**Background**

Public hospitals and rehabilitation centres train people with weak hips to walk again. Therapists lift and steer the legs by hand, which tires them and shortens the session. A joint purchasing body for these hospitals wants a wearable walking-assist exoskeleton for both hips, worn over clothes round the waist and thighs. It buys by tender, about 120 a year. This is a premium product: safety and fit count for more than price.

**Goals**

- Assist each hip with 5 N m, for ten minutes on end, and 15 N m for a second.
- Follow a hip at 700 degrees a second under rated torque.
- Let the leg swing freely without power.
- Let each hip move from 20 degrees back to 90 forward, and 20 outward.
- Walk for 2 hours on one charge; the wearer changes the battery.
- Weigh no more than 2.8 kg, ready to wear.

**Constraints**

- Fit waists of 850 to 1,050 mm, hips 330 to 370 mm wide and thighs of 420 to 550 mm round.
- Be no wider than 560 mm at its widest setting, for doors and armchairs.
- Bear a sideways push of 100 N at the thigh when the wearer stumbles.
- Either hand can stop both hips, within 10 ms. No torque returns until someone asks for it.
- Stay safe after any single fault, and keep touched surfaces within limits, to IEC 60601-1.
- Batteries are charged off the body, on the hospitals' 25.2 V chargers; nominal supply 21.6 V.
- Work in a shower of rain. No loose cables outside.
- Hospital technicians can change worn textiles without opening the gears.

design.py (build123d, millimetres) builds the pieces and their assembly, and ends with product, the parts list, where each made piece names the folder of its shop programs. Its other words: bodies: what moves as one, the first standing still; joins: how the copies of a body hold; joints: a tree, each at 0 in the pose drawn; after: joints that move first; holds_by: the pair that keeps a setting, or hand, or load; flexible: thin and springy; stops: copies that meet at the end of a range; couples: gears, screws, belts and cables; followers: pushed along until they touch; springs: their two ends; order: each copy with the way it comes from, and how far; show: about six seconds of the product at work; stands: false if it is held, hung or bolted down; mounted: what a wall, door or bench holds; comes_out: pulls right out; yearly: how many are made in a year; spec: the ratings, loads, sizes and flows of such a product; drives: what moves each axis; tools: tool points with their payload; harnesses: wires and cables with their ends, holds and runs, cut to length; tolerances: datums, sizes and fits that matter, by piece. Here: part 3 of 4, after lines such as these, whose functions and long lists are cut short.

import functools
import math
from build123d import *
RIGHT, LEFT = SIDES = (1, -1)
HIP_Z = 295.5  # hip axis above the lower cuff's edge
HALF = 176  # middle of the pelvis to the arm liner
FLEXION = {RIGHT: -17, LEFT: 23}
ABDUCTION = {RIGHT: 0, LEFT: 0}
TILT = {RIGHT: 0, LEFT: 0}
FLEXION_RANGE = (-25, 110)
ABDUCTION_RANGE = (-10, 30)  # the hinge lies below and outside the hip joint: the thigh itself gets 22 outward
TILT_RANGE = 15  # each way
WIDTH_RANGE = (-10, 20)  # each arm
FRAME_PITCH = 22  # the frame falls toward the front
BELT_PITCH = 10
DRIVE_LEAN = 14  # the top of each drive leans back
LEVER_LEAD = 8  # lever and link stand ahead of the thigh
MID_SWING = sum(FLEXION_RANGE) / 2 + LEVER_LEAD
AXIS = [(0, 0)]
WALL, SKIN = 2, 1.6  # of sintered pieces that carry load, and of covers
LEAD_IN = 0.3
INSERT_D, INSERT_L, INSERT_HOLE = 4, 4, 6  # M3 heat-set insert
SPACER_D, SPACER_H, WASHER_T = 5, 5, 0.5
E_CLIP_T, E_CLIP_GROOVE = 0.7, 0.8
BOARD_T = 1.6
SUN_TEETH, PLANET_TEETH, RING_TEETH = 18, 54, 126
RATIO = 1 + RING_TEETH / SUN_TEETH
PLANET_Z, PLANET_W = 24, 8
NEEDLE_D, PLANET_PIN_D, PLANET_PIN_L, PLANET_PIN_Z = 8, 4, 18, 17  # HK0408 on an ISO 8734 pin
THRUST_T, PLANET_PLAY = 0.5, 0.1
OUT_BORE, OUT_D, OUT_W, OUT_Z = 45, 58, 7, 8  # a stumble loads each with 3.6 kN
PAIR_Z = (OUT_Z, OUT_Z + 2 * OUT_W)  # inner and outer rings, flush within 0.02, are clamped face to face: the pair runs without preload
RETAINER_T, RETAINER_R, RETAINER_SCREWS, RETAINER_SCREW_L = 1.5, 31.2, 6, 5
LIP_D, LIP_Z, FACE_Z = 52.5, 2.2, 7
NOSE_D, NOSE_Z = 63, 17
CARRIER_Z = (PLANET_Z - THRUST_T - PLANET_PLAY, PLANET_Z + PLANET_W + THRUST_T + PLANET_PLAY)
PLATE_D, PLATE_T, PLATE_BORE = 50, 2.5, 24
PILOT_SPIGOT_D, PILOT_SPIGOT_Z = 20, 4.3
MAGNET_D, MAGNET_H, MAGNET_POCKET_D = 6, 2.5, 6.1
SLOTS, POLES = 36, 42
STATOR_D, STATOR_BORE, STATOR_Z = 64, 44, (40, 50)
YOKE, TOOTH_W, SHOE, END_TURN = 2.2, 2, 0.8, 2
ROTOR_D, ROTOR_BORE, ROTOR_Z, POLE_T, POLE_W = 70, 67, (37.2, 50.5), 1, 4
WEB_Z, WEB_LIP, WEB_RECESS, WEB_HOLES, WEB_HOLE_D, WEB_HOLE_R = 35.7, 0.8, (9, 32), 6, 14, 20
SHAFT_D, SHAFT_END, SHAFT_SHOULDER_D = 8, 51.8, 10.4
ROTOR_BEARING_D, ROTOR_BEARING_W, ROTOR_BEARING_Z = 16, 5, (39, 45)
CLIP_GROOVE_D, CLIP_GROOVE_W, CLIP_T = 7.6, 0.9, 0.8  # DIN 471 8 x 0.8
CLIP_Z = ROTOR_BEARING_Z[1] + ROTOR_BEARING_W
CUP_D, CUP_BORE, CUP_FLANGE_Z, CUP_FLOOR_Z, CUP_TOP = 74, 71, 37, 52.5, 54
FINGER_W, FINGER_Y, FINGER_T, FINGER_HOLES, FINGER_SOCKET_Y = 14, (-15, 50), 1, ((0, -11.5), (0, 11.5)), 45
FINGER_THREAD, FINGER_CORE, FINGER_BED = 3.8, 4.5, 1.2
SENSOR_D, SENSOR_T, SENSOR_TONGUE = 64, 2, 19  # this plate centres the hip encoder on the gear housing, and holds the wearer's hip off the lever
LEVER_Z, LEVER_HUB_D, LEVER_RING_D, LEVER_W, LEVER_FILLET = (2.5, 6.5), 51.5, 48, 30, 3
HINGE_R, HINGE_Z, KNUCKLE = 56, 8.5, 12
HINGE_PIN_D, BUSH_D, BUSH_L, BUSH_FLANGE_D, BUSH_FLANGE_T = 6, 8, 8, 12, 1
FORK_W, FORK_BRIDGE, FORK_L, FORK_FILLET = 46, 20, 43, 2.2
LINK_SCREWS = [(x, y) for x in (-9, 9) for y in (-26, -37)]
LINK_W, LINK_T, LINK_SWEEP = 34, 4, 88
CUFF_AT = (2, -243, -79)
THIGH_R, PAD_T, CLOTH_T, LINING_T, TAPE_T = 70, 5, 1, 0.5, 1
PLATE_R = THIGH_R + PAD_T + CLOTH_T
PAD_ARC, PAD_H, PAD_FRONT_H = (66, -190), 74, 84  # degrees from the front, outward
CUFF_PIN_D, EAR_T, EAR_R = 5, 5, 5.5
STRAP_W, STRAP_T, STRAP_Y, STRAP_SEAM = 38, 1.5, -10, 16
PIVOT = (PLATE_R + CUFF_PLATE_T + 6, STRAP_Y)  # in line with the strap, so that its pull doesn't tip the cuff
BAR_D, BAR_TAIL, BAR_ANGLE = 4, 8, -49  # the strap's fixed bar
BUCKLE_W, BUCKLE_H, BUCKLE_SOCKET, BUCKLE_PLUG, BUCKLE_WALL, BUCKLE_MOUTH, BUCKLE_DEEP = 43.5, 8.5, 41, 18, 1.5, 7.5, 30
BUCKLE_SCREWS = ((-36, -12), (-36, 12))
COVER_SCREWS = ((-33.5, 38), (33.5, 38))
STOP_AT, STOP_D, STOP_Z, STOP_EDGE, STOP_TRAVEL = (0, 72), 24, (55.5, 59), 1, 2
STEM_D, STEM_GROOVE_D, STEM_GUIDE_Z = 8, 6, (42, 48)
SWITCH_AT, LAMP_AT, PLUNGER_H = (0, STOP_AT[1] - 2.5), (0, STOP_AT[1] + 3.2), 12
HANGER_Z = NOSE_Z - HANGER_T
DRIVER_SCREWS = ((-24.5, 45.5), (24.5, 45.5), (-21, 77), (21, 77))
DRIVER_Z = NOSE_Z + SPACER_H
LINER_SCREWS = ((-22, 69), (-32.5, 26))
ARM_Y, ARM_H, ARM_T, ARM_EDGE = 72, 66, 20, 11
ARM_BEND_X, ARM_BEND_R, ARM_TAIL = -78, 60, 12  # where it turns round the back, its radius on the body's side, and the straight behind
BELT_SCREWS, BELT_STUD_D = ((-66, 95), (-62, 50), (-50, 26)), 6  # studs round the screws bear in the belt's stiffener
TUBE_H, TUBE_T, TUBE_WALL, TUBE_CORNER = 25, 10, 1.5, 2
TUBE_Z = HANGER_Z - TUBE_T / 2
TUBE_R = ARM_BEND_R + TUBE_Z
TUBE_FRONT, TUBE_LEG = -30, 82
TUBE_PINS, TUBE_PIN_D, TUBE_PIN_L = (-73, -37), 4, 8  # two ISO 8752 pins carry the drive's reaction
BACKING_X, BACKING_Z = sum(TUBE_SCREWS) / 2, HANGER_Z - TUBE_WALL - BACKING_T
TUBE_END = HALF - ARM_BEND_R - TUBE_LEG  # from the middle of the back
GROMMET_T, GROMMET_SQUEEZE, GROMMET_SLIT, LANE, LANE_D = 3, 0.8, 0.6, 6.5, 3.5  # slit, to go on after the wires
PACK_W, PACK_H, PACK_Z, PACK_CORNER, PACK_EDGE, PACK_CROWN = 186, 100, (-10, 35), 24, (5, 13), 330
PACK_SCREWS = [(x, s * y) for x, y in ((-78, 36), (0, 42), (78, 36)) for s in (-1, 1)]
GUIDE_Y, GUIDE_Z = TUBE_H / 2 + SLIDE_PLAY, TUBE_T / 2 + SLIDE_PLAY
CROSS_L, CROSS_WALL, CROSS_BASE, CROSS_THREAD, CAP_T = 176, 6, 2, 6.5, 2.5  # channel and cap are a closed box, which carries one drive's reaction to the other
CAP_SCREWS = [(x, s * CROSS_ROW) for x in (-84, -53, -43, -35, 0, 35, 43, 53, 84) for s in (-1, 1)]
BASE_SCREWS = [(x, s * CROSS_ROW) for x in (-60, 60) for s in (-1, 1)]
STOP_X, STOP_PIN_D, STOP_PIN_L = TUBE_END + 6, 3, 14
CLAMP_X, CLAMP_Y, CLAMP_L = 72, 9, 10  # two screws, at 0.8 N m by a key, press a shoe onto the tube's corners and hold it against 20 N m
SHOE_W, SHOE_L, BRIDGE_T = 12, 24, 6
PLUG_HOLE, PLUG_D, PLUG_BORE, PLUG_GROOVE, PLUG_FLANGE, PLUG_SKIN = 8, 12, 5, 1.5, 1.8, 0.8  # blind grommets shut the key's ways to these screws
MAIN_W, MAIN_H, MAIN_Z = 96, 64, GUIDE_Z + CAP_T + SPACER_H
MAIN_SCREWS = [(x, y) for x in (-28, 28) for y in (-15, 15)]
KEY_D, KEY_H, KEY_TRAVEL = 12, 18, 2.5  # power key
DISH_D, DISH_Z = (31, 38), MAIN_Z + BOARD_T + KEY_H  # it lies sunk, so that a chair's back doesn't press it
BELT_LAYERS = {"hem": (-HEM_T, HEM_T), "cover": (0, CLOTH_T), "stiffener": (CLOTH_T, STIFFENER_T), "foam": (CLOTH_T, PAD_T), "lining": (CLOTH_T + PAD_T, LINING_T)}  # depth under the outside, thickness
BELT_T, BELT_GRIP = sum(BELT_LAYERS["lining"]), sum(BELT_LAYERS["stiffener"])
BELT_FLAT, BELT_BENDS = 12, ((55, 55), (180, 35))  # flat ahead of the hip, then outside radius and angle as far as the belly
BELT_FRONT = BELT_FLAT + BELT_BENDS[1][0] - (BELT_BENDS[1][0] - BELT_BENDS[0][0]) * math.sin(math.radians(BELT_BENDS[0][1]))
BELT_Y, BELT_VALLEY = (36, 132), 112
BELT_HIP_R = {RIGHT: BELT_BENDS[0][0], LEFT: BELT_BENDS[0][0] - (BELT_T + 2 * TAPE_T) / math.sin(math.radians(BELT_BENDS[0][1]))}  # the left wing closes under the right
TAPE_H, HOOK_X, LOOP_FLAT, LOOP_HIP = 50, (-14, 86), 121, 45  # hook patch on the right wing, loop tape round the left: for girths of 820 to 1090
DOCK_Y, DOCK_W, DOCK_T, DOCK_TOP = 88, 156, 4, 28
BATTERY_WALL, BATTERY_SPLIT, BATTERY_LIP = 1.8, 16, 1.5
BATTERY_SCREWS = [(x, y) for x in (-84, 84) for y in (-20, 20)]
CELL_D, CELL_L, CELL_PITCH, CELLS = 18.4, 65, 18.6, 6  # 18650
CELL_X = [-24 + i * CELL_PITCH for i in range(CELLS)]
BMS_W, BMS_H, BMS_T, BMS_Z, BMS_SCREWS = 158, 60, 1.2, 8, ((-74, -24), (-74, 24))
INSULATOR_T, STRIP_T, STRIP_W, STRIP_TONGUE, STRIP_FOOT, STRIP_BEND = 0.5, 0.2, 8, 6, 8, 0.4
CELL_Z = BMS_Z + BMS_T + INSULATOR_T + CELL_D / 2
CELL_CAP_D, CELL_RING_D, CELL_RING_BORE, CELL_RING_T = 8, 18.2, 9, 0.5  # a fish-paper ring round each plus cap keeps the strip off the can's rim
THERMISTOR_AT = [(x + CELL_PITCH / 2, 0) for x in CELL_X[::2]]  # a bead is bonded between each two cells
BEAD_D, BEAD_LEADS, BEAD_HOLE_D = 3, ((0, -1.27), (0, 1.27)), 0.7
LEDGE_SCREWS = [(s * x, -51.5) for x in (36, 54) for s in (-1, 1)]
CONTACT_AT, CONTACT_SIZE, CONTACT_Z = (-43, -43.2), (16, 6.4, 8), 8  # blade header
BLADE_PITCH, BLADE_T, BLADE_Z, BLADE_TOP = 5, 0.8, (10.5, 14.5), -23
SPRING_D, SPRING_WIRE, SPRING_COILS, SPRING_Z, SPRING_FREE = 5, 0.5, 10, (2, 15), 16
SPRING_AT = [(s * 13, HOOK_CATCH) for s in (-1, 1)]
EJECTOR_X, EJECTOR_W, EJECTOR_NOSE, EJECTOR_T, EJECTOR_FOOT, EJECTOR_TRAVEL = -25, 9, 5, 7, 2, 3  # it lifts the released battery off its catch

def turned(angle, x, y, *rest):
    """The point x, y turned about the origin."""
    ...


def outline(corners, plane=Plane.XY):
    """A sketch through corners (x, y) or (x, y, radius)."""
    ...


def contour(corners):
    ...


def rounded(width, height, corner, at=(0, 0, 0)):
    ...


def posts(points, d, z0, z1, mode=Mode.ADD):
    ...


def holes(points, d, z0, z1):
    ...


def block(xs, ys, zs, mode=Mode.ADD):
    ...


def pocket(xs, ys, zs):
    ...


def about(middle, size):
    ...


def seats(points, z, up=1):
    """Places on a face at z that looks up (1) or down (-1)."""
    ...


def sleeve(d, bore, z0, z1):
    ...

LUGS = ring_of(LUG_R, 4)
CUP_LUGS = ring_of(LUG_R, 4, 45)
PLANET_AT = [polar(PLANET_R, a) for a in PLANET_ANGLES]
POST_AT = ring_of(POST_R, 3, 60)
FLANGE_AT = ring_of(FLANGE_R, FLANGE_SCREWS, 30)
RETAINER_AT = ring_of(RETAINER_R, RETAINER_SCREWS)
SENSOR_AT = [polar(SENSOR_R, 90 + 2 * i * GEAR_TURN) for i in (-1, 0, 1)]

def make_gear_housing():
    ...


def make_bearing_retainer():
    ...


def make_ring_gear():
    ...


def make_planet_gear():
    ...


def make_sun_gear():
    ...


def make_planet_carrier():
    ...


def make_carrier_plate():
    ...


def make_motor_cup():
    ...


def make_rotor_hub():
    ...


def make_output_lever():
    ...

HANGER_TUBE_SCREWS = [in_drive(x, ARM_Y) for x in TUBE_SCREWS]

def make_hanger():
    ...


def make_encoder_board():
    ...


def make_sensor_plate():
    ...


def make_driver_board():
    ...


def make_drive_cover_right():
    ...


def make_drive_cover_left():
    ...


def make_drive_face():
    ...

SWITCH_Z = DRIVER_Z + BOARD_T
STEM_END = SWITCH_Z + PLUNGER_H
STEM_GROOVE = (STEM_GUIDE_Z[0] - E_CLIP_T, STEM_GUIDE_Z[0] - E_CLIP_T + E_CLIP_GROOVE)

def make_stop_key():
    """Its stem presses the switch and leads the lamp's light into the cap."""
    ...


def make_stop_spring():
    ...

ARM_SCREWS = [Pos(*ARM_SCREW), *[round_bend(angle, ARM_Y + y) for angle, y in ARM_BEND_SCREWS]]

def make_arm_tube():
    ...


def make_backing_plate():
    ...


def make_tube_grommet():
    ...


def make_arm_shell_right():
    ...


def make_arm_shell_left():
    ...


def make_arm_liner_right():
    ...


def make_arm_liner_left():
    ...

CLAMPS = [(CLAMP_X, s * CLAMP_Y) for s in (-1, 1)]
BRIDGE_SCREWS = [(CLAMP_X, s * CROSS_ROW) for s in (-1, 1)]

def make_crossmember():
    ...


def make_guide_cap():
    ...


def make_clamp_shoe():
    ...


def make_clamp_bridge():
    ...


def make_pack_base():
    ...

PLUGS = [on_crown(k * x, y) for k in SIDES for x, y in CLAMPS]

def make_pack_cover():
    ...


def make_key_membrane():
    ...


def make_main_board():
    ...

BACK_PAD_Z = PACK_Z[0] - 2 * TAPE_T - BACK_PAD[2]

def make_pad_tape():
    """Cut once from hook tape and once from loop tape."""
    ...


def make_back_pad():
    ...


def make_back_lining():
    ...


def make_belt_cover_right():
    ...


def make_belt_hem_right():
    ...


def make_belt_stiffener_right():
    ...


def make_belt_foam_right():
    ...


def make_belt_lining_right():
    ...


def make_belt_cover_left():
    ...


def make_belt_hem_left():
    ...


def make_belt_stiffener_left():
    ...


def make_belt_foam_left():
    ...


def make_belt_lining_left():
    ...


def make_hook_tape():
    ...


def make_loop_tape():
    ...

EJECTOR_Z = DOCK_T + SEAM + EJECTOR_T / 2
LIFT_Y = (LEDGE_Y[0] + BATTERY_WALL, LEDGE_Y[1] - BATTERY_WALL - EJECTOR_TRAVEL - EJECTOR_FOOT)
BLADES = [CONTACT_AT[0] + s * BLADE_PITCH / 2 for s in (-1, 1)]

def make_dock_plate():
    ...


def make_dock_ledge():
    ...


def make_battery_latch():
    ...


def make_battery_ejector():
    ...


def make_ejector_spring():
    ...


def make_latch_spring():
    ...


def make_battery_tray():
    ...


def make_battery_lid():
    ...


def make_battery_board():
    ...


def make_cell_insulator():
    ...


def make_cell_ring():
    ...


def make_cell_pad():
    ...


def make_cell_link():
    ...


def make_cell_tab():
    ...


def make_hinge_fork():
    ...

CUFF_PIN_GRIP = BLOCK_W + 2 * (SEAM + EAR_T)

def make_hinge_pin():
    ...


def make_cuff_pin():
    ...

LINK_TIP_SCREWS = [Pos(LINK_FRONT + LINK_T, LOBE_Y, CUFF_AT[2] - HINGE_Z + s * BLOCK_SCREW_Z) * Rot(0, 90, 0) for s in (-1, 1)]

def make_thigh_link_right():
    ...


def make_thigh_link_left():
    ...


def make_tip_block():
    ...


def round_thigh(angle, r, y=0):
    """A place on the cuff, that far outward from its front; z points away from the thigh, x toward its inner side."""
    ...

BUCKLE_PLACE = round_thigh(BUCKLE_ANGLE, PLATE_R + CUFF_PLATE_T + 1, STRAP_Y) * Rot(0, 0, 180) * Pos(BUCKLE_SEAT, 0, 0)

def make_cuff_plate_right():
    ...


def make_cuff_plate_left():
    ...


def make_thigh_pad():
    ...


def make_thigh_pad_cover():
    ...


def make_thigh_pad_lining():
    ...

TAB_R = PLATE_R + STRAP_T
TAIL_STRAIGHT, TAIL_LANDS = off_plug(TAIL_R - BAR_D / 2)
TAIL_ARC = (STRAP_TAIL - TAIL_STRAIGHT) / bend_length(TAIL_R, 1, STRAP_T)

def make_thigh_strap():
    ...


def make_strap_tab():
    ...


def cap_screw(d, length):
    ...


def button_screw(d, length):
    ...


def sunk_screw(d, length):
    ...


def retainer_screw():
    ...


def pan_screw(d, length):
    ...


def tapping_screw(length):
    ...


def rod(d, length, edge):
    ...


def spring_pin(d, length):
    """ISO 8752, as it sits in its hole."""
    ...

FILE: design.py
def bearing_rings(bore, d, width, split_d, seal):
    """The inner ring, and the outer one with its balls and seals."""
    with BuildPart() as inner:
        revolve(contour([(bore / 2, 0, LEAD_IN), (split_d / 2, 0), (split_d / 2, width), (bore / 2, width, LEAD_IN)]))
    race, lip = (d - split_d + bore) / 2, split_d / 2 + 0.05
    with BuildPart() as outer:
        revolve(contour([(lip, seal), (race, seal), (race, 0), (d / 2, 0, LEAD_IN), (d / 2, width, LEAD_IN), (race, width), (race, width - seal), (lip, width - seal)]))
    return inner.part, outer.part


def stator_stack():
    with BuildPart() as stack:
        with BuildSketch(Plane.XY.offset(STATOR_Z[0])):
            Circle(STATOR_D / 2)
            yoke, shoe, step = STATOR_BORE / 2 + YOKE, STATOR_D / 2 - SHOE, 180 / SLOTS
            side = [turned(step, yoke, -TOOTH_W / 2), turned(step, shoe, -TOOTH_W / 2), (shoe + 0.2, 0.6), (shoe + 2, 0.6)]
            with PolarLocations(0, SLOTS, step):
                Polygon(*[(x, -y) for x, y in side], *side[::-1], align=None, mode=Mode.SUBTRACT)
            Circle(STATOR_BORE / 2, mode=Mode.SUBTRACT)
        extrude(amount=STATOR_Z[1] - STATOR_Z[0])
    return stack.part


def stator_winding():
    inner, outer, wire = STATOR_BORE / 2 + YOKE + 0.2, STATOR_D / 2 - SHOE - 0.2, 1.05
    with BuildPart() as coil:
        with BuildSketch(Plane.YZ.offset(inner)), Locations((0, sum(STATOR_Z) / 2)):
            Rectangle(TOOTH_W + 2 * wire, STATOR_Z[1] - STATOR_Z[0] + 2 * END_TURN)
            chamfer(vertices(), 1)
            Rectangle(TOOTH_W, STATOR_Z[1] - STATOR_Z[0], mode=Mode.SUBTRACT)
        extrude(amount=outer - inner)
    with BuildPart() as winding:
        add(sleeve(2 * outer - 1, 2 * outer - 3, STATOR_Z[1] + 0.3, STATOR_Z[1] + 0.9))  # links between the coils
        with PolarLocations(0, SLOTS):
            add(coil.part)
    return winding.part


def magnet_ring():
    with BuildPart() as ring:
        add(sleeve(ROTOR_D, ROTOR_BORE, WEB_Z + WEB_LIP, ROTOR_Z[1]))
        with Locations((0, 0, sum(STATOR_Z) / 2)), PolarLocations(ROTOR_BORE / 2 - POLE_T / 2, POLES):
            Box(POLE_T + 0.2, POLE_W, STATOR_Z[1] - STATOR_Z[0])
    return ring.part


def needle_bearing():
    with BuildPart() as cup:
        revolve(contour([(PLANET_PIN_D / 2 + 0.015, 0), (NEEDLE_D / 2, 0, LEAD_IN), (NEEDLE_D / 2, PLANET_W, LEAD_IN), (PLANET_PIN_D / 2 + 0.015, PLANET_W)]))
    return cup.part


def circlip():
    groove = CLIP_GROOVE_D / 2
    with BuildPart() as clip:
        posts([(0, 0.3)], CLIP_GROOVE_D + 2.4, 0, CLIP_T)
        block(about(0, 6.6), (-groove - 2.4, 0), (0, CLIP_T))
        pocket(about(0, 1.8), (-2 * groove, 0), (0, CLIP_T))
        holes(AXIS, CLIP_GROOVE_D, 0, CLIP_T)
        holes([(-2.1, -5), (2.1, -5)], 1.2, 0, CLIP_T)
    return clip.part


def e_clip(groove):
    with BuildPart() as clip:
        add(sleeve(2 * groove + 1, groove, 0, E_CLIP_T))
        pocket((0, 2 * groove), about(0, 0.82 * groove), (0, E_CLIP_T))
    return clip.part


def flanged_bush():
    bore, outside, low = HINGE_PIN_D / 2, (BUSH_D + 0.04) / 2, BUSH_FLANGE_T - BUSH_L  # oversize, as sold for an H7 bore
    with BuildPart() as bush:
        revolve(contour([(bore, low), (outside, low, LEAD_IN), (outside, 0), (BUSH_FLANGE_D / 2, 0), (BUSH_FLANGE_D / 2, BUSH_FLANGE_T), (bore, BUSH_FLANGE_T, LEAD_IN)]))
    return bush.part


def blind_grommet():
    with BuildPart() as grommet:
        for z in (0, -PLUG_GROOVE - PLUG_FLANGE):
            posts(AXIS, PLUG_D, z, z + PLUG_FLANGE)
        fillet(grommet.edges(), 0.4 * PLUG_FLANGE)
        posts(AXIS, PLUG_HOLE, -PLUG_GROOVE, 0)
        holes(AXIS, PLUG_BORE, -PLUG_GROOVE - PLUG_FLANGE, PLUG_FLANGE - PLUG_SKIN)
    return grommet.part


def key_switch():
    with BuildPart() as body:
        block((-4, 4), (-4, 4), (0, 8))
        pocket(about(0, 3.2), about(0, 2.2), (6, 8))
        pocket(about(0, 4.2), about(0, 3.2), (6.3 - KEY_TRAVEL, 7.3))
        with GridLocations(2.54, 5, 3, 2):
            block(about(0, 0.6), about(0, 0.3), (-3.5, 0))
    return body.part


def key_plunger():
    with BuildPart() as stem:
        block(about(0, 4), about(0, 3), (6.3, 7.3))
        block(about(0, 3), about(0, 2), (7.3, PLUNGER_H))
    return stem.part


def key_cap():
    with BuildPart() as stem:
        add(key_plunger())
        posts(AXIS, KEY_D, 8.2 + KEY_TRAVEL, KEY_H)
        fillet(stem.edges().sort_by(Axis.Z)[-1], 1)
    return stem.part


def thermistor():
    """Its bead touches two cells; z = 0 is the board's underside."""
    height = CELL_Z - BMS_Z - math.sqrt((CELL_D + BEAD_D) ** 2 - CELL_PITCH**2) / 2
    with BuildPart() as bead:
        with Locations((0, 0, height)):
            Sphere(BEAD_D / 2)
        posts(BEAD_LEADS, 0.4, -0.6, height)
    return bead.part


def cell():
    rim = CELL_L - CELL_RING_T
    with BuildPart() as can:
        revolve(contour([(0, 0), (CELL_D / 2, 0, 0.4), (CELL_D / 2, rim, 0.4), (CELL_CAP_D / 2, rim), (CELL_CAP_D / 2, CELL_L), (0, CELL_L)]))
    return can.part


def blade_header():
    (x, y), (length, height, depth) = CONTACT_AT, CONTACT_SIZE
    with BuildPart() as header:
        block(about(x, length), about(y, height), (CONTACT_Z, CONTACT_Z + depth))
        for blade in BLADES:
            block(about(blade, BLADE_T), (y, BLADE_TOP), BLADE_Z)
            block(about(blade, BLADE_T), about(y, 2.4), (CONTACT_Z - 1.5, CONTACT_Z))  # solder tail
    return header.part


def blade_socket():
    with BuildPart() as socket:
        block(about(CONTACT_AT[0], 12), (-BMS_H / 2, BLADE_TOP + 3), (BMS_Z + BMS_T, BATTERY_SPLIT))
        for blade in BLADES:
            pocket(about(blade, BLADE_T), (-BMS_H / 2, BLADE_TOP + 1), (BLADE_Z[0] - 0.3, BLADE_Z[1] + 0.3))
    return socket.part


def buckle_socket():
    inside = (BUCKLE_WALL, BUCKLE_H - BUCKLE_WALL)
    with BuildPart() as socket:
        extrude(rounded(BUCKLE_SOCKET, BUCKLE_W, 3, (-BUCKLE_SOCKET / 2, 0, 0)), BUCKLE_H)
        fillet(socket.edges().group_by(Axis.Z)[-1], 0.8)
        holes([(-18, s * 26) for s in (-1, 1)], 20, 0, BUCKLE_H)  # finger bays
        pocket((-BUCKLE_DEEP, 0), about(0, 36.6), inside)
        pocket((-27, -BUCKLE_MOUTH), about(0, BUCKLE_W), inside)
        pocket((-BUCKLE_SOCKET, -BUCKLE_DEEP - 2), about(0, BUCKLE_W), (3, BUCKLE_H))
        holes(BUCKLE_SCREWS, 2.5, 0, 3)
    return socket.part


def buckle_plug():
    barb = -BUCKLE_MOUTH - 0.1
    prong = [(1, 15.5), (1, 18), (barb, 18), (barb, 21.7), (-18, 20.5), (-29, 10.5), (-29, 7.5), (-18, 15.5)]
    with BuildPart() as plug:
        extrude(rounded(BUCKLE_PLUG, BUCKLE_W, 1, (BUCKLE_PLUG / 2, 0, 0)), BUCKLE_H)
        pocket((BUCKLE_PLUG - BAR_D - 5, BUCKLE_PLUG), about(0, STRAP_W + 1), (0, BUCKLE_H))
        with Locations((BUCKLE_PLUG - BAR_D / 2, 0, BUCKLE_H / 2)):
            Cylinder(BAR_D / 2, STRAP_W + 2, rotation=(90, 0, 0))
        for s in (-1, 1):
            extrude(outline([(x, s * y) for x, y in prong], Plane.XY.offset(BUCKLE_WALL + 0.2)), BUCKLE_H - 2 * BUCKLE_WALL - 0.4)
        block((-24, 1), about(0, 5), (BUCKLE_WALL + 0.2, BUCKLE_H - BUCKLE_WALL - 0.2))
    return plug.part


# ---------------------------------------------------------------- places

FLIP = Rot(0, 180, 0)
PELVIS = Pos(0, 0, HIP_Z)
PACK = PELVIS * Rot(0, FRAME_PITCH, 0) * Plane((ARM_BEND_X - TUBE_R, 0, ARM_Y), x_dir=(0, -1, 0), z_dir=(-1, 0, 0)).location
DOCK = PELVIS * Rot(0, BELT_PITCH, 0) * Plane((BELT_FRONT, 0, DOCK_Y), x_dir=(0, 1, 0), z_dir=(1, 0, 0)).location


def handed(k, place):
    """A place on the right side, or its mirror image on the left."""
    (x, y, z), (a, b, c) = place.position, place.orientation
    return Location((k * x, y, z), (a, k * b, k * c))


def upended(k):
    return Rot(0, 0, 0 if k == RIGHT else 180)


def hip(k, angle=0):
    """On the hip axis, with -y turned forward from plumb by the angle."""
    return Plane((0, -k * HALF, HIP_Z), x_dir=(k, 0, 0), z_dir=(0, -k, 0)).location * Rot(0, 0, k * angle)


def drive(k):
    return hip(k, DRIVE_LEAN)


def arm(k):
    return hip(k, -FRAME_PITCH)


def gearing(k):
    return hip(k, MID_SWING)


def motor(k):
    return hip(k, MID_SWING - 45)


def output(k):
    return hip(k, FLEXION[k] + LEVER_LEAD)


def carrier_turn(k):
    return k * (FLEXION[k] + LEVER_LEAD - MID_SWING)


def rotor(k):
    return gearing(k) * Rot(0, 0, RATIO * carrier_turn(k))

def planet(k, i):
    return output(k) * Pos(*PLANET_AT[i], PLANET_Z) * Rot(0, 0, 180 / PLANET_TEETH - carrier_turn(k) * RING_TEETH / PLANET_TEETH)


def hinge(k):
    return output(k) * Pos(0, -HINGE_R, HINGE_Z)


def fork(k):
    return hinge(k) * Rot(-ABDUCTION[k], 0, 0)


def thigh(k):
    return fork(k) * Pos(0, HINGE_R, -HINGE_Z) * Rot(0, 0, -k * LEVER_LEAD)


def pivot(k):
    return thigh(k) * handed(k, Pos(CUFF_AT) * Pos(*PIVOT))


def cuff(k, place=Location()):
    return pivot(k) * handed(k, Rot(0, 0, TILT[k]) * Pos(*PIVOT).inverse() * place)


def tube_ends(k):
    """The grommets' places; z points out of the tube."""
    front = Pos(TUBE_FRONT - GROMMET_T, ARM_Y, TUBE_Z) * Rot(0, 90, 0)
    rear = Pos(ARM_BEND_X - TUBE_R, ARM_Y, TUBE_END - HALF + GROMMET_T) * FLIP
    return [arm(k) * handed(k, place) for place in (front, rear)]


def on_guides(points, z):
    return [PACK * upended(k) * place for k in SIDES for place in seats(points, z)]


def loop_tape_place():
    (_, hip_angle), (belly, _) = BELT_BENDS
    bend = HALF - BELT_HIP_R[LEFT] - (belly - BELT_HIP_R[LEFT]) * math.cos(math.radians(hip_angle))
    return DOCK * Pos(bend - LOOP_FLAT / 2, sum(BELT_Y) / 2 - DOCK_Y, -BELT_T - 2 * TAPE_T)


def on_cell(x, end):
    return DOCK * Plane((x, end * CELL_L / 2, CELL_Z), x_dir=(0, 0, -1), z_dir=(0, end, 0)).location


def both(frame, places):
    return [frame(k) * handed(k, place) for k in SIDES for place in places]


def level(z):
    return [Pos(0, 0, z)]


if __name__ == "__main__":
    def copies(piece, places):
        return [place * piece for place in places]

    out_inner, out_outer = bearing_rings(OUT_BORE, OUT_D, OUT_W, 49.1, 0.3)
    rotor_inner, rotor_outer = bearing_rings(SHAFT_D, ROTOR_BEARING_D, ROTOR_BEARING_W, 10.6, 0.2)
    insert, spacer = sleeve(INSERT_D, 3, -INSERT_L, 0), sleeve(SPACER_D, 2.7, 0, SPACER_H)
    out_levels, rotor_levels = level(OUT_Z) + level(OUT_Z + OUT_W), [Pos(0, 0, z) for z in ROTOR_BEARING_Z]
    on_stop = lambda z: both(drive, seats([STOP_AT], z))
    planets = [planet(k, i) for k in SIDES for i in range(3)]
    across, down = Rot(0, 90, 0), Rot(180, 0, 0)
    belt = lambda k, layer: hip(k) * Pos(0, 0, -sum(BELT_LAYERS[layer]))

    assembly = Compound(children=[
        PACK * make_crossmember(),  # Crossmember-1
        PACK * Pos(0, 0, GUIDE_Z) * make_guide_cap(),  # Guide cap-1
        *copies(button_screw(3, 8), [PACK * p for p in seats(CAP_SCREWS, GUIDE_Z + CAP_T)]),  # Guide screw
        *copies(make_clamp_shoe(), on_guides([(CLAMP_X, 0)], TUBE_T / 2)),  # Clamp shoe
        *copies(make_clamp_bridge(), on_guides(AXIS, GUIDE_Z + CAP_T)),  # Clamp bridge
        *copies(button_screw(3, 14), on_guides(BRIDGE_SCREWS, GUIDE_Z + CAP_T + BRIDGE_T)),  # Bridge screw
        *copies(cap_screw(4, CLAMP_L), on_guides(CLAMPS, TUBE_T / 2 + CAP_T + CLAMP_L)),  # Width clamp
        PACK * make_pack_base(),  # Pack base-1
        PACK * make_pack_cover(),  # Pack cover-1
        *copies(sunk_screw(3, 8), [PACK * p for p in seats(BASE_SCREWS, PACK_Z[0], -1)]),  # Base screw
        *copies(sunk_screw(3, 8), [PACK * p for p in seats(PACK_SCREWS, PACK_Z[0], -1)]),  # Pack screw
        *copies(insert, [PACK * p for p in seats(PACK_SCREWS, PACK_Z[0] + 2 * WALL, -1)]),  # Pack insert
        PACK * Pos(0, 0, MAIN_Z) * make_main_board(),  # Main board-1
        *copies(spacer, [PACK * p for p in seats(MAIN_SCREWS, MAIN_Z - SPACER_H)]),  # Main spacer
        *copies(sleeve(6, 2.7, 0, WASHER_T), [PACK * p for p in seats(MAIN_SCREWS, MAIN_Z + BOARD_T)]),  # Main washer
        *copies(button_screw(2.5, 10), [PACK * p for p in seats(MAIN_SCREWS, MAIN_Z + BOARD_T + WASHER_T)]),  # Main screw
        PACK * Pos(0, 0, MAIN_Z + BOARD_T) * key_switch(),  # Key switch-1
        PACK * Pos(0, 0, MAIN_Z + BOARD_T) * key_cap(),  # Power key-1
        PACK * Pos(0, 0, DISH_Z) * make_key_membrane(),  # Key membrane-1
        *copies(blind_grommet(), [PACK * p for p in PLUGS]),  # Clamp plug
        *copies(make_pad_tape(), [PACK * Pos(0, 0, PACK_Z[0] - i * TAPE_T) for i in (1, 2)]),  # Pad tape
        PACK * Pos(0, 0, BACK_PAD_Z) * make_back_pad(),  # Back pad-1
        PACK * Pos(0, 0, BACK_PAD_Z - LINING_T) * make_back_lining(),  # Back lining-1

        *copies(make_arm_tube(), [arm(k) * Pos(0, ARM_Y) * upended(k) for k in SIDES]),  # Arm tube
        *copies(make_tube_grommet(), [p for k in SIDES for p in tube_ends(k)]),  # Tube grommet
        *copies(make_backing_plate(), both(arm, seats([(BACKING_X, ARM_Y)], BACKING_Z))),  # Backing plate
        *copies(button_screw(4, 8), both(drive, seats(HANGER_TUBE_SCREWS, BACKING_Z, -1))),  # Tube screw
        *copies(spring_pin(TUBE_PIN_D, TUBE_PIN_L), both(arm, seats([(x, ARM_Y) for x in TUBE_PINS], NOSE_Z))),  # Tube pin
        *copies(spring_pin(STOP_PIN_D, STOP_PIN_L), on_guides([(STOP_X, 0)], STOP_PIN_L - TUBE_T / 2 + 0.2)),  # Stop pin
        *copies(make_hanger(), [drive(RIGHT) * Pos(0, 0, HANGER_Z), drive(LEFT) * Pos(0, 0, NOSE_Z) * FLIP]),  # Hanger
        *copies(cap_screw(3, 10), both(gearing, seats(LUGS, HANGER_Z, -1))),  # Hanger screw
        arm(RIGHT) * make_arm_shell_right(),  # Arm shell right-1
        arm(LEFT) * make_arm_shell_left(),  # Arm shell left-1
        arm(RIGHT) * make_arm_liner_right(),  # Arm liner right-1
        arm(LEFT) * make_arm_liner_left(),  # Arm liner left-1
        *copies(cap_screw(3, 6), both(drive, seats(LINER_SCREWS, HANGER_Z - WALL, -1))),  # Liner screw
        *copies(sunk_screw(3, 8), both(arm, [p * Pos(0, 0, 0.1) * down for p in ARM_SCREWS])),  # Arm screw
        *copies(insert, both(arm, [p * Pos(0, 0, 2 * WALL) * down for p in ARM_SCREWS])),  # Arm insert

        *copies(make_gear_housing(), both(gearing, level(0))),  # Gear housing
        *copies(out_outer, both(gearing, out_levels)),  # Output bearing outer
        *copies(out_inner, both(output, out_levels)),  # Output bearing inner
        *copies(make_bearing_retainer(), both(gearing, level(PAIR_Z[1]))),  # Bearing retainer
        *copies(retainer_screw(), both(gearing, seats(RETAINER_AT, PAIR_Z[1] + RETAINER_T))),  # Retainer screw
        *copies(make_ring_gear(), both(gearing, level(0))),  # Ring gear
        *copies(make_planet_carrier(), both(output, level(0))),  # Planet carrier
        *copies(rod(PLANET_PIN_D, PLANET_PIN_L, 0.6), [output(k) * p for k in SIDES for p in seats(PLANET_AT, PLANET_PIN_Z)]),  # Planet pin
        *copies(sleeve(NEEDLE_D, PLANET_PIN_D + 0.05, 0, THRUST_T), [output(k) * p for k in SIDES for z in (CARRIER_Z[0], CARRIER_Z[1] - THRUST_T) for p in seats(PLANET_AT, z)]),  # Thrust washer
        *copies(make_planet_gear(), planets),  # Planet gear
        *copies(needle_bearing(), planets),  # Needle bearing
        *copies(make_carrier_plate(), both(output, level(CARRIER_Z[1]))),  # Carrier plate
        *copies(sunk_screw(2.5, 8), [output(k) * p for k in SIDES for p in seats(POST_AT, CARRIER_Z[1] + PLATE_T)]),  # Carrier screw
        *copies(rod(MAGNET_D, MAGNET_H, 0.2), both(output, level(PILOT_SPIGOT_Z))),  # Hip magnet
        *copies(make_output_lever(), both(output, level(0))),  # Output lever
        *copies(sunk_screw(4, 12), both(output, seats(FLANGE_AT, LEVER_Z[0], -1))),  # Lever screw

        *copies(make_motor_cup(), both(motor, level(0))),  # Motor cup
        *copies(cap_screw(3, 8), both(motor, seats(CUP_LUGS, CUP_FLANGE_Z))),  # Cup screw
        *copies(stator_stack(), both(motor, level(0))),  # Motor stator
        *copies(stator_winding(), both(motor, level(0))),  # Motor winding
        *copies(magnet_ring(), both(rotor, level(0))),  # Motor rotor
        *copies(make_rotor_hub(), both(rotor, level(0))),  # Rotor hub
        *copies(make_sun_gear(), both(rotor, level(0))),  # Sun gear
        *copies(rotor_outer, both(motor, rotor_levels)),  # Rotor bearing outer
        *copies(rotor_inner, both(rotor, rotor_levels)),  # Rotor bearing inner
        *copies(circlip(), both(rotor, level(CLIP_Z))),  # Rotor circlip
        *copies(rod(MAGNET_D, MAGNET_H, 0.2), both(rotor, level(SHAFT_END - MAGNET_H))),  # Rotor magnet
        *copies(make_encoder_board(), [p for k in SIDES for p in (motor(k) * Pos(0, 0, CUP_TOP + FINGER_T) * FLIP, drive(k) * Pos(0, 0, LIP_Z - FINGER_BED))]),  # Encoder board
        *copies(make_sensor_plate(), both(drive, level(LIP_Z - SENSOR_T))),  # Sensor plate
        *copies(sunk_screw(2, 5), both(gearing, seats(SENSOR_AT, LIP_Z - SENSOR_T, -1))),  # Sensor screw
        *copies(pan_screw(2, 4), both(motor, seats(FINGER_HOLES, CUP_TOP + FINGER_T))),  # Encoder screw
        *copies(make_driver_board(), both(drive, level(DRIVER_Z))),  # Driver board
        *copies(spacer, both(drive, seats(DRIVER_SCREWS, NOSE_Z))),  # Driver spacer
        *copies(button_screw(2.5, 10), both(drive, seats(DRIVER_SCREWS, DRIVER_Z + BOARD_T))),  # Driver screw
        drive(RIGHT) * make_drive_cover_right(),  # Drive cover right-1
        drive(LEFT) * make_drive_cover_left(),  # Drive cover left-1
        *copies(make_drive_face(), both(drive, level(0))),  # Drive face
        *copies(key_switch(), both(drive, seats([SWITCH_AT], SWITCH_Z))),  # Stop switch
        *copies(key_plunger(), both(drive, seats([SWITCH_AT], SWITCH_Z))),  # Stop plunger
        *copies(make_stop_key(), on_stop(0)),  # Stop key
        *copies(make_stop_spring(), on_stop(STEM_GUIDE_Z[1])),  # Stop spring
        *copies(e_clip(STEM_GROOVE_D), [p * Rot(0, 0, 90) for p in on_stop(STEM_GROOVE[0])]),  # Stop clip
        *copies(cap_screw(3, 10), both(drive, seats(COVER_SCREWS, HANGER_Z - WALL, -1))),  # Cover screw
        *copies(insert, both(drive, seats(COVER_SCREWS, NOSE_Z, -1))),  # Cover insert

        *copies(flanged_bush(), both(hinge, [Rot(0, s * 90, 0) * Pos(0, 0, LEVER_W / 2) for s in (1, -1)])),  # Hinge bush
        *copies(make_hinge_fork(), both(fork, level(0))),  # Hinge fork
        *copies(make_hinge_pin(), both(fork, [across.inverse() * Pos(0, 0, -FORK_W / 2)])),  # Hinge pin
        *copies(e_clip(HINGE_PIN_D - 1), both(fork, [across.inverse() * Pos(0, 0, FORK_W / 2 + 0.1)])),  # Hinge clip
        thigh(RIGHT) * Pos(0, 0, HINGE_Z) * make_thigh_link_right(),  # Thigh link right-1
        thigh(LEFT) * Pos(0, 0, HINGE_Z) * make_thigh_link_left(),  # Thigh link left-1
        *copies(sunk_screw(4, 10), both(fork, seats(LINK_SCREWS, LINK_T))),  # Link screw
        *copies(make_tip_block(), [pivot(RIGHT), pivot(LEFT) * FLIP]),  # Tip block
        *copies(sunk_screw(3, 8), both(thigh, [Pos(0, 0, HINGE_Z) * p for p in LINK_TIP_SCREWS])),  # Tip screw
        *copies(insert, both(thigh, [Pos(-LINK_T, 0, HINGE_Z) * p for p in LINK_TIP_SCREWS])),  # Tip insert
        cuff(RIGHT) * make_cuff_plate_right(),  # Cuff plate right-1
        cuff(LEFT) * make_cuff_plate_left(),  # Cuff plate left-1
        *copies(make_cuff_pin(), both(cuff, seats([PIVOT], -CUFF_PIN_GRIP / 2))),  # Cuff pin
        *copies(e_clip(CUFF_PIN_D - 1), [cuff(k, Pos(*PIVOT, CUFF_PIN_GRIP / 2 + 0.1)) * upended(-k) for k in SIDES]),  # Cuff clip
        *copies(make_thigh_pad(), [cuff(k, round_thigh(PAD_ARC[0], THIGH_R)) * upended(k) for k in SIDES]),  # Thigh pad
        *copies(make_thigh_pad_cover(), [cuff(k, round_thigh(PAD_ARC[0], THIGH_R + PAD_T)) * upended(k) for k in SIDES]),  # Thigh pad cover
        *copies(make_thigh_pad_lining(), [cuff(k, round_thigh(PAD_ARC[0], THIGH_R - LINING_T)) * upended(k) for k in SIDES]),  # Thigh pad lining
        *copies(make_thigh_strap(), [cuff(k, round_thigh(BAR_ANGLE, PLATE_R, STRAP_Y)) * upended(k) for k in SIDES]),  # Thigh strap
        *copies(make_strap_tab(), [cuff(k, round_thigh(TAIL_LANDS + TAIL_ARC - 5, TAB_R, STRAP_Y)) * upended(k) for k in SIDES]),  # Strap tab
        *copies(buckle_socket(), [cuff(k, BUCKLE_PLACE) * upended(k) for k in SIDES]),  # Buckle socket
        *copies(buckle_plug(), [cuff(k, BUCKLE_PLACE) * upended(k) for k in SIDES]),  # Buckle plug
        *copies(tapping_screw(9.5), both(cuff, [BUCKLE_PLACE * p for p in seats(BUCKLE_SCREWS, 3)])),  # Buckle screw

        belt(RIGHT, "cover") * make_belt_cover_right(),  # Belt cover right-1
        belt(RIGHT, "hem") * make_belt_hem_right(),  # Belt hem right-1
        belt(RIGHT, "stiffener") * make_belt_stiffener_right(),  # Belt stiffener right-1
        belt(RIGHT, "foam") * make_belt_foam_right(),  # Belt foam right-1
        belt(RIGHT, "lining") * make_belt_lining_right(),  # Belt lining right-1
        belt(LEFT, "cover") * make_belt_cover_left(),  # Belt cover left-1
        belt(LEFT, "hem") * make_belt_hem_left(),  # Belt hem left-1
        belt(LEFT, "stiffener") * make_belt_stiffener_left(),  # Belt stiffener left-1
        belt(LEFT, "foam") * make_belt_foam_left(),  # Belt foam left-1
        belt(LEFT, "lining") * make_belt_lining_left(),  # Belt lining left-1
        *copies(button_screw(3, 10), both(arm, seats(BELT_SCREWS, -BELT_GRIP - 0.8, -1))),  # Belt screw
        *copies(sleeve(9, 3.2, 0, 0.8), both(arm, seats(BELT_SCREWS, -BELT_GRIP, -1))),  # Belt washer
        *copies(insert, both(arm, seats(BELT_SCREWS, INSERT_HOLE))),  # Belt insert
        loop_tape_place() * make_loop_tape(),  # Loop tape-1
        DOCK * Pos(sum(HOOK_X) / 2, sum(BELT_Y) / 2 - DOCK_Y, -BELT_T - TAPE_T) * make_hook_tape(),  # Hook tape-1

        DOCK * make_dock_plate(),  # Dock plate-1
        DOCK * make_dock_ledge(),  # Dock ledge-1
        *copies(tapping_screw(9.5), [DOCK * p for p in seats(LEDGE_SCREWS, DOCK_T / 2, -1)]),  # Ledge screw
        DOCK * blade_header(),  # Blade header-1
        DOCK * make_battery_latch(),  # Battery latch-1
        *copies(make_latch_spring(), [DOCK * p for p in seats(SPRING_AT, SPRING_Z[0])]),  # Latch spring
        DOCK * make_battery_ejector(),  # Battery ejector-1
        DOCK * Pos(EJECTOR_X, LIFT_Y[0], EJECTOR_Z) * Rot(-90, 0, 0) * make_ejector_spring(),  # Ejector spring-1
        DOCK * make_battery_tray(),  # Battery tray-1
        DOCK * make_battery_lid(),  # Battery lid-1
        *copies(tapping_screw(9.5), [DOCK * p for p in seats(BATTERY_SCREWS, BATTERY_SPLIT - WALL, -1)]),  # Battery screw
        DOCK * Pos(0, 0, BMS_Z) * make_battery_board(),  # Battery board-1
        *copies(tapping_screw(9.5), [DOCK * p for p in seats(BMS_SCREWS, BMS_Z, -1)]),  # Battery board screw
        DOCK * blade_socket(),  # Blade socket-1
        DOCK * Pos(0, 0, BMS_Z + BMS_T) * make_cell_insulator(),  # Cell insulator-1
        *copies(thermistor(), [DOCK * p for p in seats(THERMISTOR_AT, BMS_Z)]),  # Cell thermistor
        *copies(cell(), [on_cell(x, (-1) ** i) * Pos(0, 0, -CELL_L) for i, x in enumerate(CELL_X)]),  # Cell
        *copies(make_cell_ring(), [on_cell(x, (-1) ** i) * Pos(0, 0, -CELL_RING_T) for i, x in enumerate(CELL_X)]),  # Cell ring
        *copies(make_cell_link(), [on_cell(x + CELL_PITCH / 2, (-1) ** i) for i, x in enumerate(CELL_X[:-1])]),  # Cell link
        *copies(make_cell_tab(), [on_cell(x, -1) for x in (CELL_X[0], CELL_X[-1])]),  # Cell tab
        *copies(make_cell_pad(), [on_cell(sum(CELL_X) / CELLS, end) * Pos(0, 0, STRIP_T) for end in (1, -1)]),  # Cell pad
    ])


# ---------------------------------------------------------------- product

HAND = {RIGHT: "right", LEFT: "left"}
AL, HARD_AL, GEAR_STEEL = "aluminium 6061-T6", "aluminium 7075-T6", "case-hardening steel 16MnCr5"
SPRING_STEEL = ("stainless steel 304", "stainless steel")
BLACK, GREY, CLOTH, LINK_GREY = "#18181b paint", "#515052 paint", "#131316 fabric", "#232227 paint"
MOTOR = "frameless outer-rotor brushless motor 70 x 10, 36 slots, 42 poles, 24 V, 0.29 ohm a phase, 0.7 N m at 4.4 A, 2 N m peak at 12.5 A"
KEY = "PCB momentary push switch 8 x 8, two poles, 30 V 0.1 A, round cap 12"
STOP_SWITCH = "PCB momentary push switch 8 x 8, two poles, change-over, 30 V 0.1 A"
BUCKLE = "side-release buckle 38 mm with screw-on socket, acetal, black"
OUTPUT_BEARING = "thin section ball bearing 6809-2RS C3, 45 x 58 x 7, sealed, at least 5 kN static"
MADE = {  # name: material, finish
    "Crossmember": (AL, "aluminium"), "Guide cap": (HARD_AL, "aluminium"), "Clamp shoe": (HARD_AL, "aluminium"), "Clamp bridge": (HARD_AL, "aluminium"),
    "Pack base": ("PA12", BLACK), "Pack cover": ("PA12", BLACK), "Main board": ("FR4", "green"),
    "Pad tape": ("fabric", CLOTH), "Back pad": ("foam", "black foam"), "Back lining": ("fabric", CLOTH),
    "Arm tube": (AL, "#55565a anodised"), "Tube grommet": ("rubber EPDM", "black rubber"), "Hanger": (HARD_AL, "aluminium"),
    "Gear housing": (AL, "#1c1c20 anodised"), "Bearing retainer": (AL, "aluminium"), "Ring gear": ("alloy steel 42CrMo4", "steel"),
    "Planet carrier": (HARD_AL, "aluminium"), "Planet gear": (GEAR_STEEL, "steel"), "Carrier plate": (HARD_AL, "aluminium"),
    "Output lever": (HARD_AL, "#1c1c20 anodised"), "Motor cup": (AL, "#1c1c20 anodised"), "Rotor hub": (HARD_AL, "aluminium"),
    "Sun gear": (GEAR_STEEL, "steel"), "Encoder board": ("FR4", "green"), "Driver board": ("FR4", "green"), "Drive face": ("PA12", "#0b0b0f paint"),
    "Sensor plate": (HARD_AL, "#1c1c20 anodised"), "Stop key": ("PC", "#323c78 plastic"), "Stop spring": SPRING_STEEL,
    "Thigh pad lining": ("fabric", CLOTH), "Strap tab": ("fabric", CLOTH), "Battery ejector": ("PA12", "black plastic"), "Ejector spring": SPRING_STEEL,
    "Hinge fork": (HARD_AL, "#1c1c20 anodised"), "Hinge pin": ("alloy steel 42CrMo4", "nickel"), "Tip block": ("PA12", "black plastic"),
    "Cuff pin": ("stainless steel 303", "stainless steel"), "Thigh pad": ("foam", "black foam"), "Thigh pad cover": ("fabric", CLOTH), "Thigh strap": ("fabric", CLOTH),
    "Loop tape": ("fabric", CLOTH), "Hook tape": ("fabric", CLOTH), "Dock plate": ("PA12", "black plastic"), "Dock ledge": ("PA12", BLACK),
    "Battery latch": ("PA12", "#b3261c plastic"), "Latch spring": SPRING_STEEL, "Battery tray": ("PA12", BLACK),
    "Battery lid": ("PA12", LINK_GREY), "Battery board": ("FR4", "green"), "Cell insulator": ("PET", "white plastic"),
    "Cell ring": ("card", "#3f6b5a card"), "Cell pad": ("foam", "black foam"), "Key membrane": ("rubber EPDM", "black rubber"),
    "Cell link": ("steel DC01", "nickel"), "Cell tab": ("steel DC01", "nickel"),  # the strip is bought nickel-plated
    **{f"{name} {hand}": kind for hand in HAND.values() for name, kind in {
        "Arm shell": ("PA12", GREY), "Arm liner": ("PA12", "black plastic"), "Drive cover": ("PA12", BLACK), "Thigh link": (HARD_AL, LINK_GREY),
        "Cuff plate": ("PA12", "black plastic"), "Belt cover": ("fabric", CLOTH), "Belt stiffener": ("PP", "black plastic"), "Belt foam": ("foam", "black foam"),
        "Belt lining": ("fabric", CLOTH), "Belt hem": ("fabric", CLOTH)}.items()},
    "Backing plate": (HARD_AL, "aluminium"),
}
STANDARD = {  # every screw that goes into metal has a DIN 267-28 locking patch
    "Guide screw": "ISO7380 M3x8", "Bridge screw": "ISO7380 M3x14", "Base screw": "ISO10642 M3x8", "Pack screw": "ISO10642 M3x8", "Main screw": "ISO7380 M2.5x10",
    "Tube screw": "ISO7380 M4x8", "Hanger screw": "ISO4762 M3x10", "Arm screw": "ISO10642 M3x8", "Carrier screw": "ISO10642 M2.5x8", "Lever screw": "ISO10642 M4x12",
    "Cup screw": "ISO4762 M3x8", "Encoder screw": "ISO7045 M2x4", "Driver screw": "ISO7380 M2.5x10", "Cover screw": "ISO4762 M3x10", "Link screw": "ISO10642 M4x10",
    "Tip screw": "ISO10642 M3x8", "Belt screw": "ISO7380 M3x10", "Hinge clip": "DIN6799 5", "Cuff clip": "DIN6799 4", "Main washer": "ISO7089 M2.5",
    "Width clamp": "ISO4762 M4x10", "Liner screw": "ISO4762 M3x6", "Sensor screw": "ISO10642 M2x5", "Stop clip": "DIN6799 6",
    **{f"{name} screw": "TAPPING 2.2x9.5" for name in ("Buckle", "Ledge", "Battery", "Battery board")},
}
EACH_SIDE = {  # copies a side, where there is more than one
    "Tube grommet": 2, "Tube screw": 2, "Hanger screw": 4, "Arm screw": 4, "Arm insert": 4, "Output bearing outer": 2, "Output bearing inner": 2, "Planet pin": 3,
    "Thrust washer": 6, "Planet gear": 3, "Needle bearing": 3, "Carrier screw": 3, "Lever screw": 6, "Cup screw": 4, "Rotor bearing outer": 2, "Rotor bearing inner": 2,
    "Encoder board": 2, "Encoder screw": 2, "Driver spacer": 4, "Driver screw": 4, "Cover screw": 2, "Cover insert": 2, "Hinge bush": 2, "Link screw": 4, "Tip screw": 2,
    "Tip insert": 2, "Buckle screw": 2, "Belt screw": 3, "Belt washer": 3, "Belt insert": 3, "Tube pin": 2, "Bridge screw": 2, "Width clamp": 2,
    "Liner screw": 2, "Retainer screw": RETAINER_SCREWS, "Sensor screw": 3,
}


def every(name, count):
    return [f"{name}-{i + 1}" for i in range(count)]


def of(k, *names):
    """The copies of these pieces on one side."""
    found = []
    for name in names:
        count = EACH_SIDE.get(name, 1)
        found += [f"{name} {HAND[k]}-1"] if f"{name} right" in MADE else every(name, 2 * count)[count * (k == LEFT):][:count]
    return found


def one(k, name, i=0):
    return of(k, name)[i]


def at(place, x=0, y=0, z=0):
    return [round(v, 3) for v in (place * Pos(x, y, z)).position]


def way(place, x=0, y=0, z=0):
    return [round(v, 6) for v in ((place * Pos(x, y, z)).position - place.position).normalized()]


def put(names, source=None, travel=40):
    return {"put": [names] if isinstance(names, str) else names, **({"from": source, "travel": travel} if source else {})}


def side_bodies(k):
    s = HAND[k]
    front = ["Hook tape-1", "Dock plate-1", "Dock ledge-1", *every("Ledge screw", 4), "Blade header-1", *every("Latch spring", 2), "Ejector spring-1"] if k == RIGHT else ["Loop tape-1"]
    return {
        f"{s} arm": front + of(k, "Arm tube", "Tube grommet", "Backing plate", "Tube screw", "Tube pin", "Stop pin", "Hanger", "Hanger screw", "Arm shell", "Arm liner", "Liner screw", "Arm screw",
                               "Arm insert", "Gear housing", "Output bearing outer", "Bearing retainer", "Retainer screw", "Ring gear", "Motor cup", "Cup screw",
                               "Motor stator", "Motor winding", "Rotor bearing outer", "Encoder board", "Encoder screw", "Sensor plate", "Sensor screw", "Driver board",
                               "Driver spacer", "Driver screw", "Stop switch", "Stop spring", "Drive cover", "Drive face", "Cover screw", "Cover insert", "Belt cover",
                               "Belt hem", "Belt stiffener", "Belt foam", "Belt lining", "Belt screw", "Belt washer", "Belt insert"),
        f"{s} stop key": of(k, "Stop key", "Stop clip"), f"{s} stop plunger": of(k, "Stop plunger"),
        f"{s} rotor": of(k, "Rotor hub", "Motor rotor", "Sun gear", "Rotor bearing inner", "Rotor circlip", "Rotor magnet"),
        f"{s} output": of(k, "Planet carrier", "Output bearing inner", "Planet pin", "Thrust washer", "Carrier plate", "Carrier screw", "Hip magnet", "Output lever", "Lever screw", "Hinge bush"),
        **{f"{s} planet {i + 1}": [one(k, "Planet gear", i), one(k, "Needle bearing", i)] for i in range(3)},
        f"{s} link": of(k, "Hinge fork", "Hinge pin", "Hinge clip", "Thigh link", "Link screw", "Tip block", "Tip screw", "Tip insert"),
        f"{s} cuff": of(k, "Cuff plate", "Cuff pin", "Cuff clip", "Thigh pad", "Thigh pad cover", "Thigh pad lining", "Thigh strap", "Strap tab", "Buckle socket", "Buckle plug", "Buckle screw"),
    }


def side_joints(k):
    s, swing = HAND[k], [0, -1, 0]
    hinged = lambda name, on, moves, place, axis, **more: {"name": f"{s} {name}", "type": "hinge", "on": f"{s} {on}", "moves": f"{s} {moves}", "at": at(place), "axis": axis, **more}
    return [
        {"name": f"{s} width", "type": "slide", "on": "pack", "moves": f"{s} arm", "at": at(PACK, k * STOP_X), "axis": [0, -k, 0], "range": WIDTH_RANGE,
         "holds_by": of(k, "Clamp shoe", "Arm tube")},
        hinged("hip", "arm", "output", hip(k) * Pos(0, 0, OUT_Z + OUT_W), swing, range=[a - FLEXION[k] for a in FLEXION_RANGE]),
        hinged("motor", "arm", "rotor", hip(k) * Pos(0, 0, ROTOR_BEARING_Z[1]), swing),
        *[hinged(f"planet {i + 1}", "output", f"planet {i + 1}", planet(k, i) * Pos(0, 0, PLANET_W / 2), swing) for i in range(3)],
        hinged("abduction", "output", "link", hinge(k), way(hinge(k), x=-1), range=[a - ABDUCTION[k] for a in ABDUCTION_RANGE], holds_by="load"),
        hinged("pad tilt", "link", "cuff", pivot(k), way(pivot(k), z=k), range=[-TILT_RANGE - TILT[k], TILT_RANGE - TILT[k]], holds_by="load"),
        *[{"name": f"{s} {name}", "type": "slide", "on": f"{s} arm", "moves": f"{s} {name}", "at": at(drive(k), *spot, STEM_END), "axis": [0, k, 0], "range": [0, STOP_TRAVEL]}
          for name, spot in (("stop key", STOP_AT), ("stop plunger", SWITCH_AT))],
    ]


def side_stops(k):
    meet = {"width": [[one(k, "Stop pin"), "Guide cap-1"]] * 2, "hip": [of(k, "Output lever", "Gear housing")] * 2, "abduction": [of(k, "Hinge fork", "Output lever")] * 2,
            "pad tilt": [of(k, "Cuff plate", "Tip block")] * 2, "stop key": [of(k, "Stop clip", "Drive cover"), of(k, "Stop key", "Drive cover")]}
    return [{"joint": joint["name"], "at": end, "between": pair} for joint in side_joints(k) for end, pair in zip(joint.get("range", ()), meet.get(joint["name"].partition(" ")[2], ()))]


def side_couples(k):
    s = HAND[k]
    return [*[{"follows": f"{s} planet {i + 1}", "drive": f"{s} hip", "ratio": -RING_TEETH / PLANET_TEETH, "between": [one(k, "Planet gear", i), one(k, "Ring gear")], "planet": True} for i in range(3)],
            {"follows": f"{s} motor", "drive": f"{s} hip", "ratio": RATIO, "between": [one(k, "Sun gear"), one(k, "Planet gear")], "planet": True}]


def side_joins(k):
    held = {
        "press": [("Sun gear", "Rotor hub"), ("Planet pin", "Planet carrier"), ("Hinge bush", "Output lever"), ("Rotor bearing outer", "Motor cup"),
                  ("Output bearing outer", "Gear housing"), ("Output bearing inner", "Planet carrier"), ("Tube grommet", "Arm tube"),
                  ("Tube pin", "Hanger"), ("Tube pin", "Arm tube"), ("Stop pin", "Arm tube"),
                  ("Arm insert", "Arm shell"), ("Cover insert", "Drive cover"), ("Tip insert", "Tip block"), ("Belt insert", "Arm liner")],  # knurled inserts are melted in
        "glue": [("Motor stator", "Motor cup"), ("Motor rotor", "Rotor hub"), ("Rotor magnet", "Rotor hub"), ("Hip magnet", "Planet carrier"), ("Drive face", "Drive cover"),
                 ("Rotor bearing inner", "Rotor hub"), ("Ring gear", "Gear housing"), ("Thigh pad cover", "Cuff plate")],
        "solder": [("Stop switch", "Driver board")],
        "sew": [("Belt hem", "Belt cover"), ("Belt stiffener", "Belt cover"), ("Belt foam", "Belt cover"), ("Belt lining", "Belt foam"), ("Thigh pad", "Thigh pad cover"), ("Thigh pad lining", "Thigh pad"),
                ("Thigh strap", "Thigh pad cover"), ("Strap tab", "Thigh strap"), ("Thigh strap", "Cuff plate")],  # the strap is sewn to itself round the plate's bar
    }
    return [*[[copy, one(k, holder), how] for how, pairs in held.items() for name, holder in pairs for copy in of(k, name)],
            *[[*pair, "press"] for pair in zip(of(k, "Needle bearing"), of(k, "Planet gear"))], [one(k, "Encoder board", 1), one(k, "Sensor plate"), "glue"]]

def drive_steps(k):
    """One drive, built on the bench as far as its tube."""
    s, out, back = HAND[k], [0, -k, 0], [0, k, 0]
    group = lambda name, *steps: {"group": f"{s} {name}", "steps": list(steps)}
    fit = lambda name, source=None, travel=60: put(f"@{s} {name[1:]}" if name[0] == "@" else of(k, name), source, travel)
    bearing = lambda kind, i, source: put([one(k, f"{kind} bearing {ring}", i) for ring in ("outer", "inner")], source)
    return [
        group("rotor set", fit("Rotor hub"), fit("Sun gear", back), fit("Motor rotor", out), fit("Rotor magnet", out)),
        group("motor set", fit("Motor cup"), bearing("Rotor", 0, back), bearing("Rotor", 1, out), put(of(k, "Motor stator", "Motor winding"), back),
              fit("@rotor set", back), fit("Rotor circlip", out)),
        *[group(f"planet set {i + 1}", put(one(k, "Planet gear", i)), put(one(k, "Needle bearing", i), back)) for i in range(3)],
        group("carrier set", fit("Planet carrier"), fit("Hip magnet", back), fit("Planet pin", out), put(of(k, "Thrust washer")[:3], out),
              *[fit(f"@planet set {i + 1}", out) for i in range(3)], put(of(k, "Thrust washer")[3:], out), fit("Carrier plate", out), fit("Carrier screw", out)),
        group("lever set", fit("Output lever"), *[put(one(k, "Hinge bush", i), way(hinge(k), x=k * side)) for i, side in enumerate((1, -1))]),
        group("liner", fit("Arm liner"), fit("Belt insert", out)),
        group("sensor", fit("Sensor plate"), put(one(k, "Encoder board", 1), out)),
        group("driver", fit("Driver board"), put(of(k, "Stop switch", "Stop plunger"), out)),
        group("drive", fit("Gear housing"), bearing("Output", 0, out), bearing("Output", 1, out), fit("Bearing retainer", out), fit("Retainer screw", out),
              fit("Ring gear", out), fit("@carrier set", out), fit("@motor set", out), fit("Cup screw", out), fit("Hanger", back), fit("Hanger screw", back),
              fit("Arm tube", back),  # its wires are drawn through now, while its bore is bare
              fit("Backing plate", way(arm(k), x=k)), fit("Tube pin", out), fit("Tube screw", back), fit("Stop pin", REAR),
              *[put(one(k, "Tube grommet", i), way(place, z=1), 20) for i, place in enumerate(tube_ends(k))],
              fit("Driver spacer", out), fit("@driver", out), fit("Driver screw", out), put(one(k, "Encoder board"), out), fit("Encoder screw", out),
              fit("@liner", back, 170), fit("Liner screw", back), fit("@lever set", back), fit("Lever screw", back), fit("@sensor", back), fit("Sensor screw", back)),
    ]


def belt_steps(k):
    s, back, front = HAND[k], [0, k, 0], way(DOCK, z=1)
    outside, inside = (put("@dock", front), [put("Hook tape-1", BEHIND)]) if k == RIGHT else (put("Loop tape-1", front, 100), [])
    return [  # the dock's lead is taped to the bare cover, before foam and lining close over it
        {"group": f"{s} wing", "steps": [put(of(k, "Belt cover")), put(of(k, "Belt hem"), front, 280), put(of(k, "Belt stiffener"), back, 280), outside, put(of(k, "Belt foam"), back, 280),
                                         put(of(k, "Belt lining"), back, 280), *inside]},
        {"put": [f"@{s} wing"], "path": [[0, 5 * k, 0], [300 * v for v in front]]}, put(of(k, "Belt washer"), back), put(of(k, "Belt screw"), back),
    ]


def shell_steps(k):
    s = HAND[k]
    inward = [way(arm(k) * handed(k, place), z=-1) for place in ARM_SCREWS]
    return [
        {"group": f"{s} shell", "steps": [put(of(k, "Arm shell")), *map(put, of(k, "Arm insert"), inward)]},
        {"put": [f"@{s} shell"], "path": [[3 * v for v in REAR], [0, -160 * k, 0]]}, *map(put, of(k, "Arm screw"), inward),
    ]


def cover_steps(k):
    s, out, back = HAND[k], [0, -k, 0], [0, k, 0]
    return [
        {"group": f"{s} cover", "steps": [put(of(k, "Drive cover")), put(of(k, "Cover insert"), back), put(of(k, "Drive face", "Stop spring"), out), put(of(k, "Stop key"), out),
                                          put(of(k, "Stop clip"), way(drive(k), y=-1), 20)]},
        put(f"@{s} cover", out, 70), put(of(k, "Cover screw"), back),
    ]


def leg_steps(k):
    s, out, ahead = HAND[k], way(thigh(k), z=1), way(thigh(k), x=k)
    buckle = cuff(k, BUCKLE_PLACE) * upended(k)
    return [
        {"group": f"{s} pad", "steps": [put(of(k, "Thigh pad cover")), *[put(of(k, name), way(cuff(k), y=1), 100) for name in ("Thigh pad", "Thigh pad lining")]]},
        {"group": f"{s} cuff set", "steps": [put(of(k, "Cuff plate")), put(of(k, "Buckle socket", "Buckle plug"), way(buckle, z=1)), put(of(k, "Buckle screw"), way(buckle, z=1)),
                                             put(f"@{s} pad", way(cuff(k), y=1), 100), {"put": of(k, "Thigh strap"), "in_place": "threaded"}, put(of(k, "Strap tab"), way(cuff(k), y=-1))]},
        {"group": f"{s} tip", "steps": [put(of(k, "Tip block")), put(of(k, "Tip insert"), ahead)]},
        {"group": f"{s} leg", "steps": [put(of(k, "Hinge fork")), put(of(k, "Thigh link"), out), put(of(k, "Link screw"), out), put(f"@{s} tip", way(thigh(k), x=-k)),
                                        put(of(k, "Tip screw"), ahead), put(f"@{s} cuff set", way(cuff(k), y=-1), 100), put(of(k, "Cuff pin"), way(thigh(k), z=-1), 50),
                                        put(of(k, "Cuff clip"), way(cuff(k), x=k))]},
        put(f"@{s} leg", way(fork(k), y=-1)), put(of(k, "Hinge pin"), way(fork(k), x=k), 60), put(of(k, "Hinge clip"), way(fork(k), y=-1), 20),
    ]


REAR, FORE = way(PACK, z=1), way(PACK, z=-1)
FRONT, BEHIND = way(DOCK, z=1), way(DOCK, z=-1)
ABOVE, BELOW = way(DOCK, y=1), way(DOCK, y=-1)
STRIPS = (every("Cell link", 5)[::2], every("Cell link", 5)[1::2] + every("Cell tab", 2))  # at the cells' upper and lower ends
DOCK_STEPS = [
    {"group": "ledge", "steps": [put("Dock ledge-1"), put(["Battery latch-1", "Battery ejector-1"], BEHIND), put(["Ejector spring-1", *every("Latch spring", 2)], BEHIND)]},
    {"group": "dock", "steps": [put("Dock plate-1"), put("Blade header-1", FRONT), put("@ledge", FRONT), put(every("Ledge screw", 4), BEHIND)]},
]
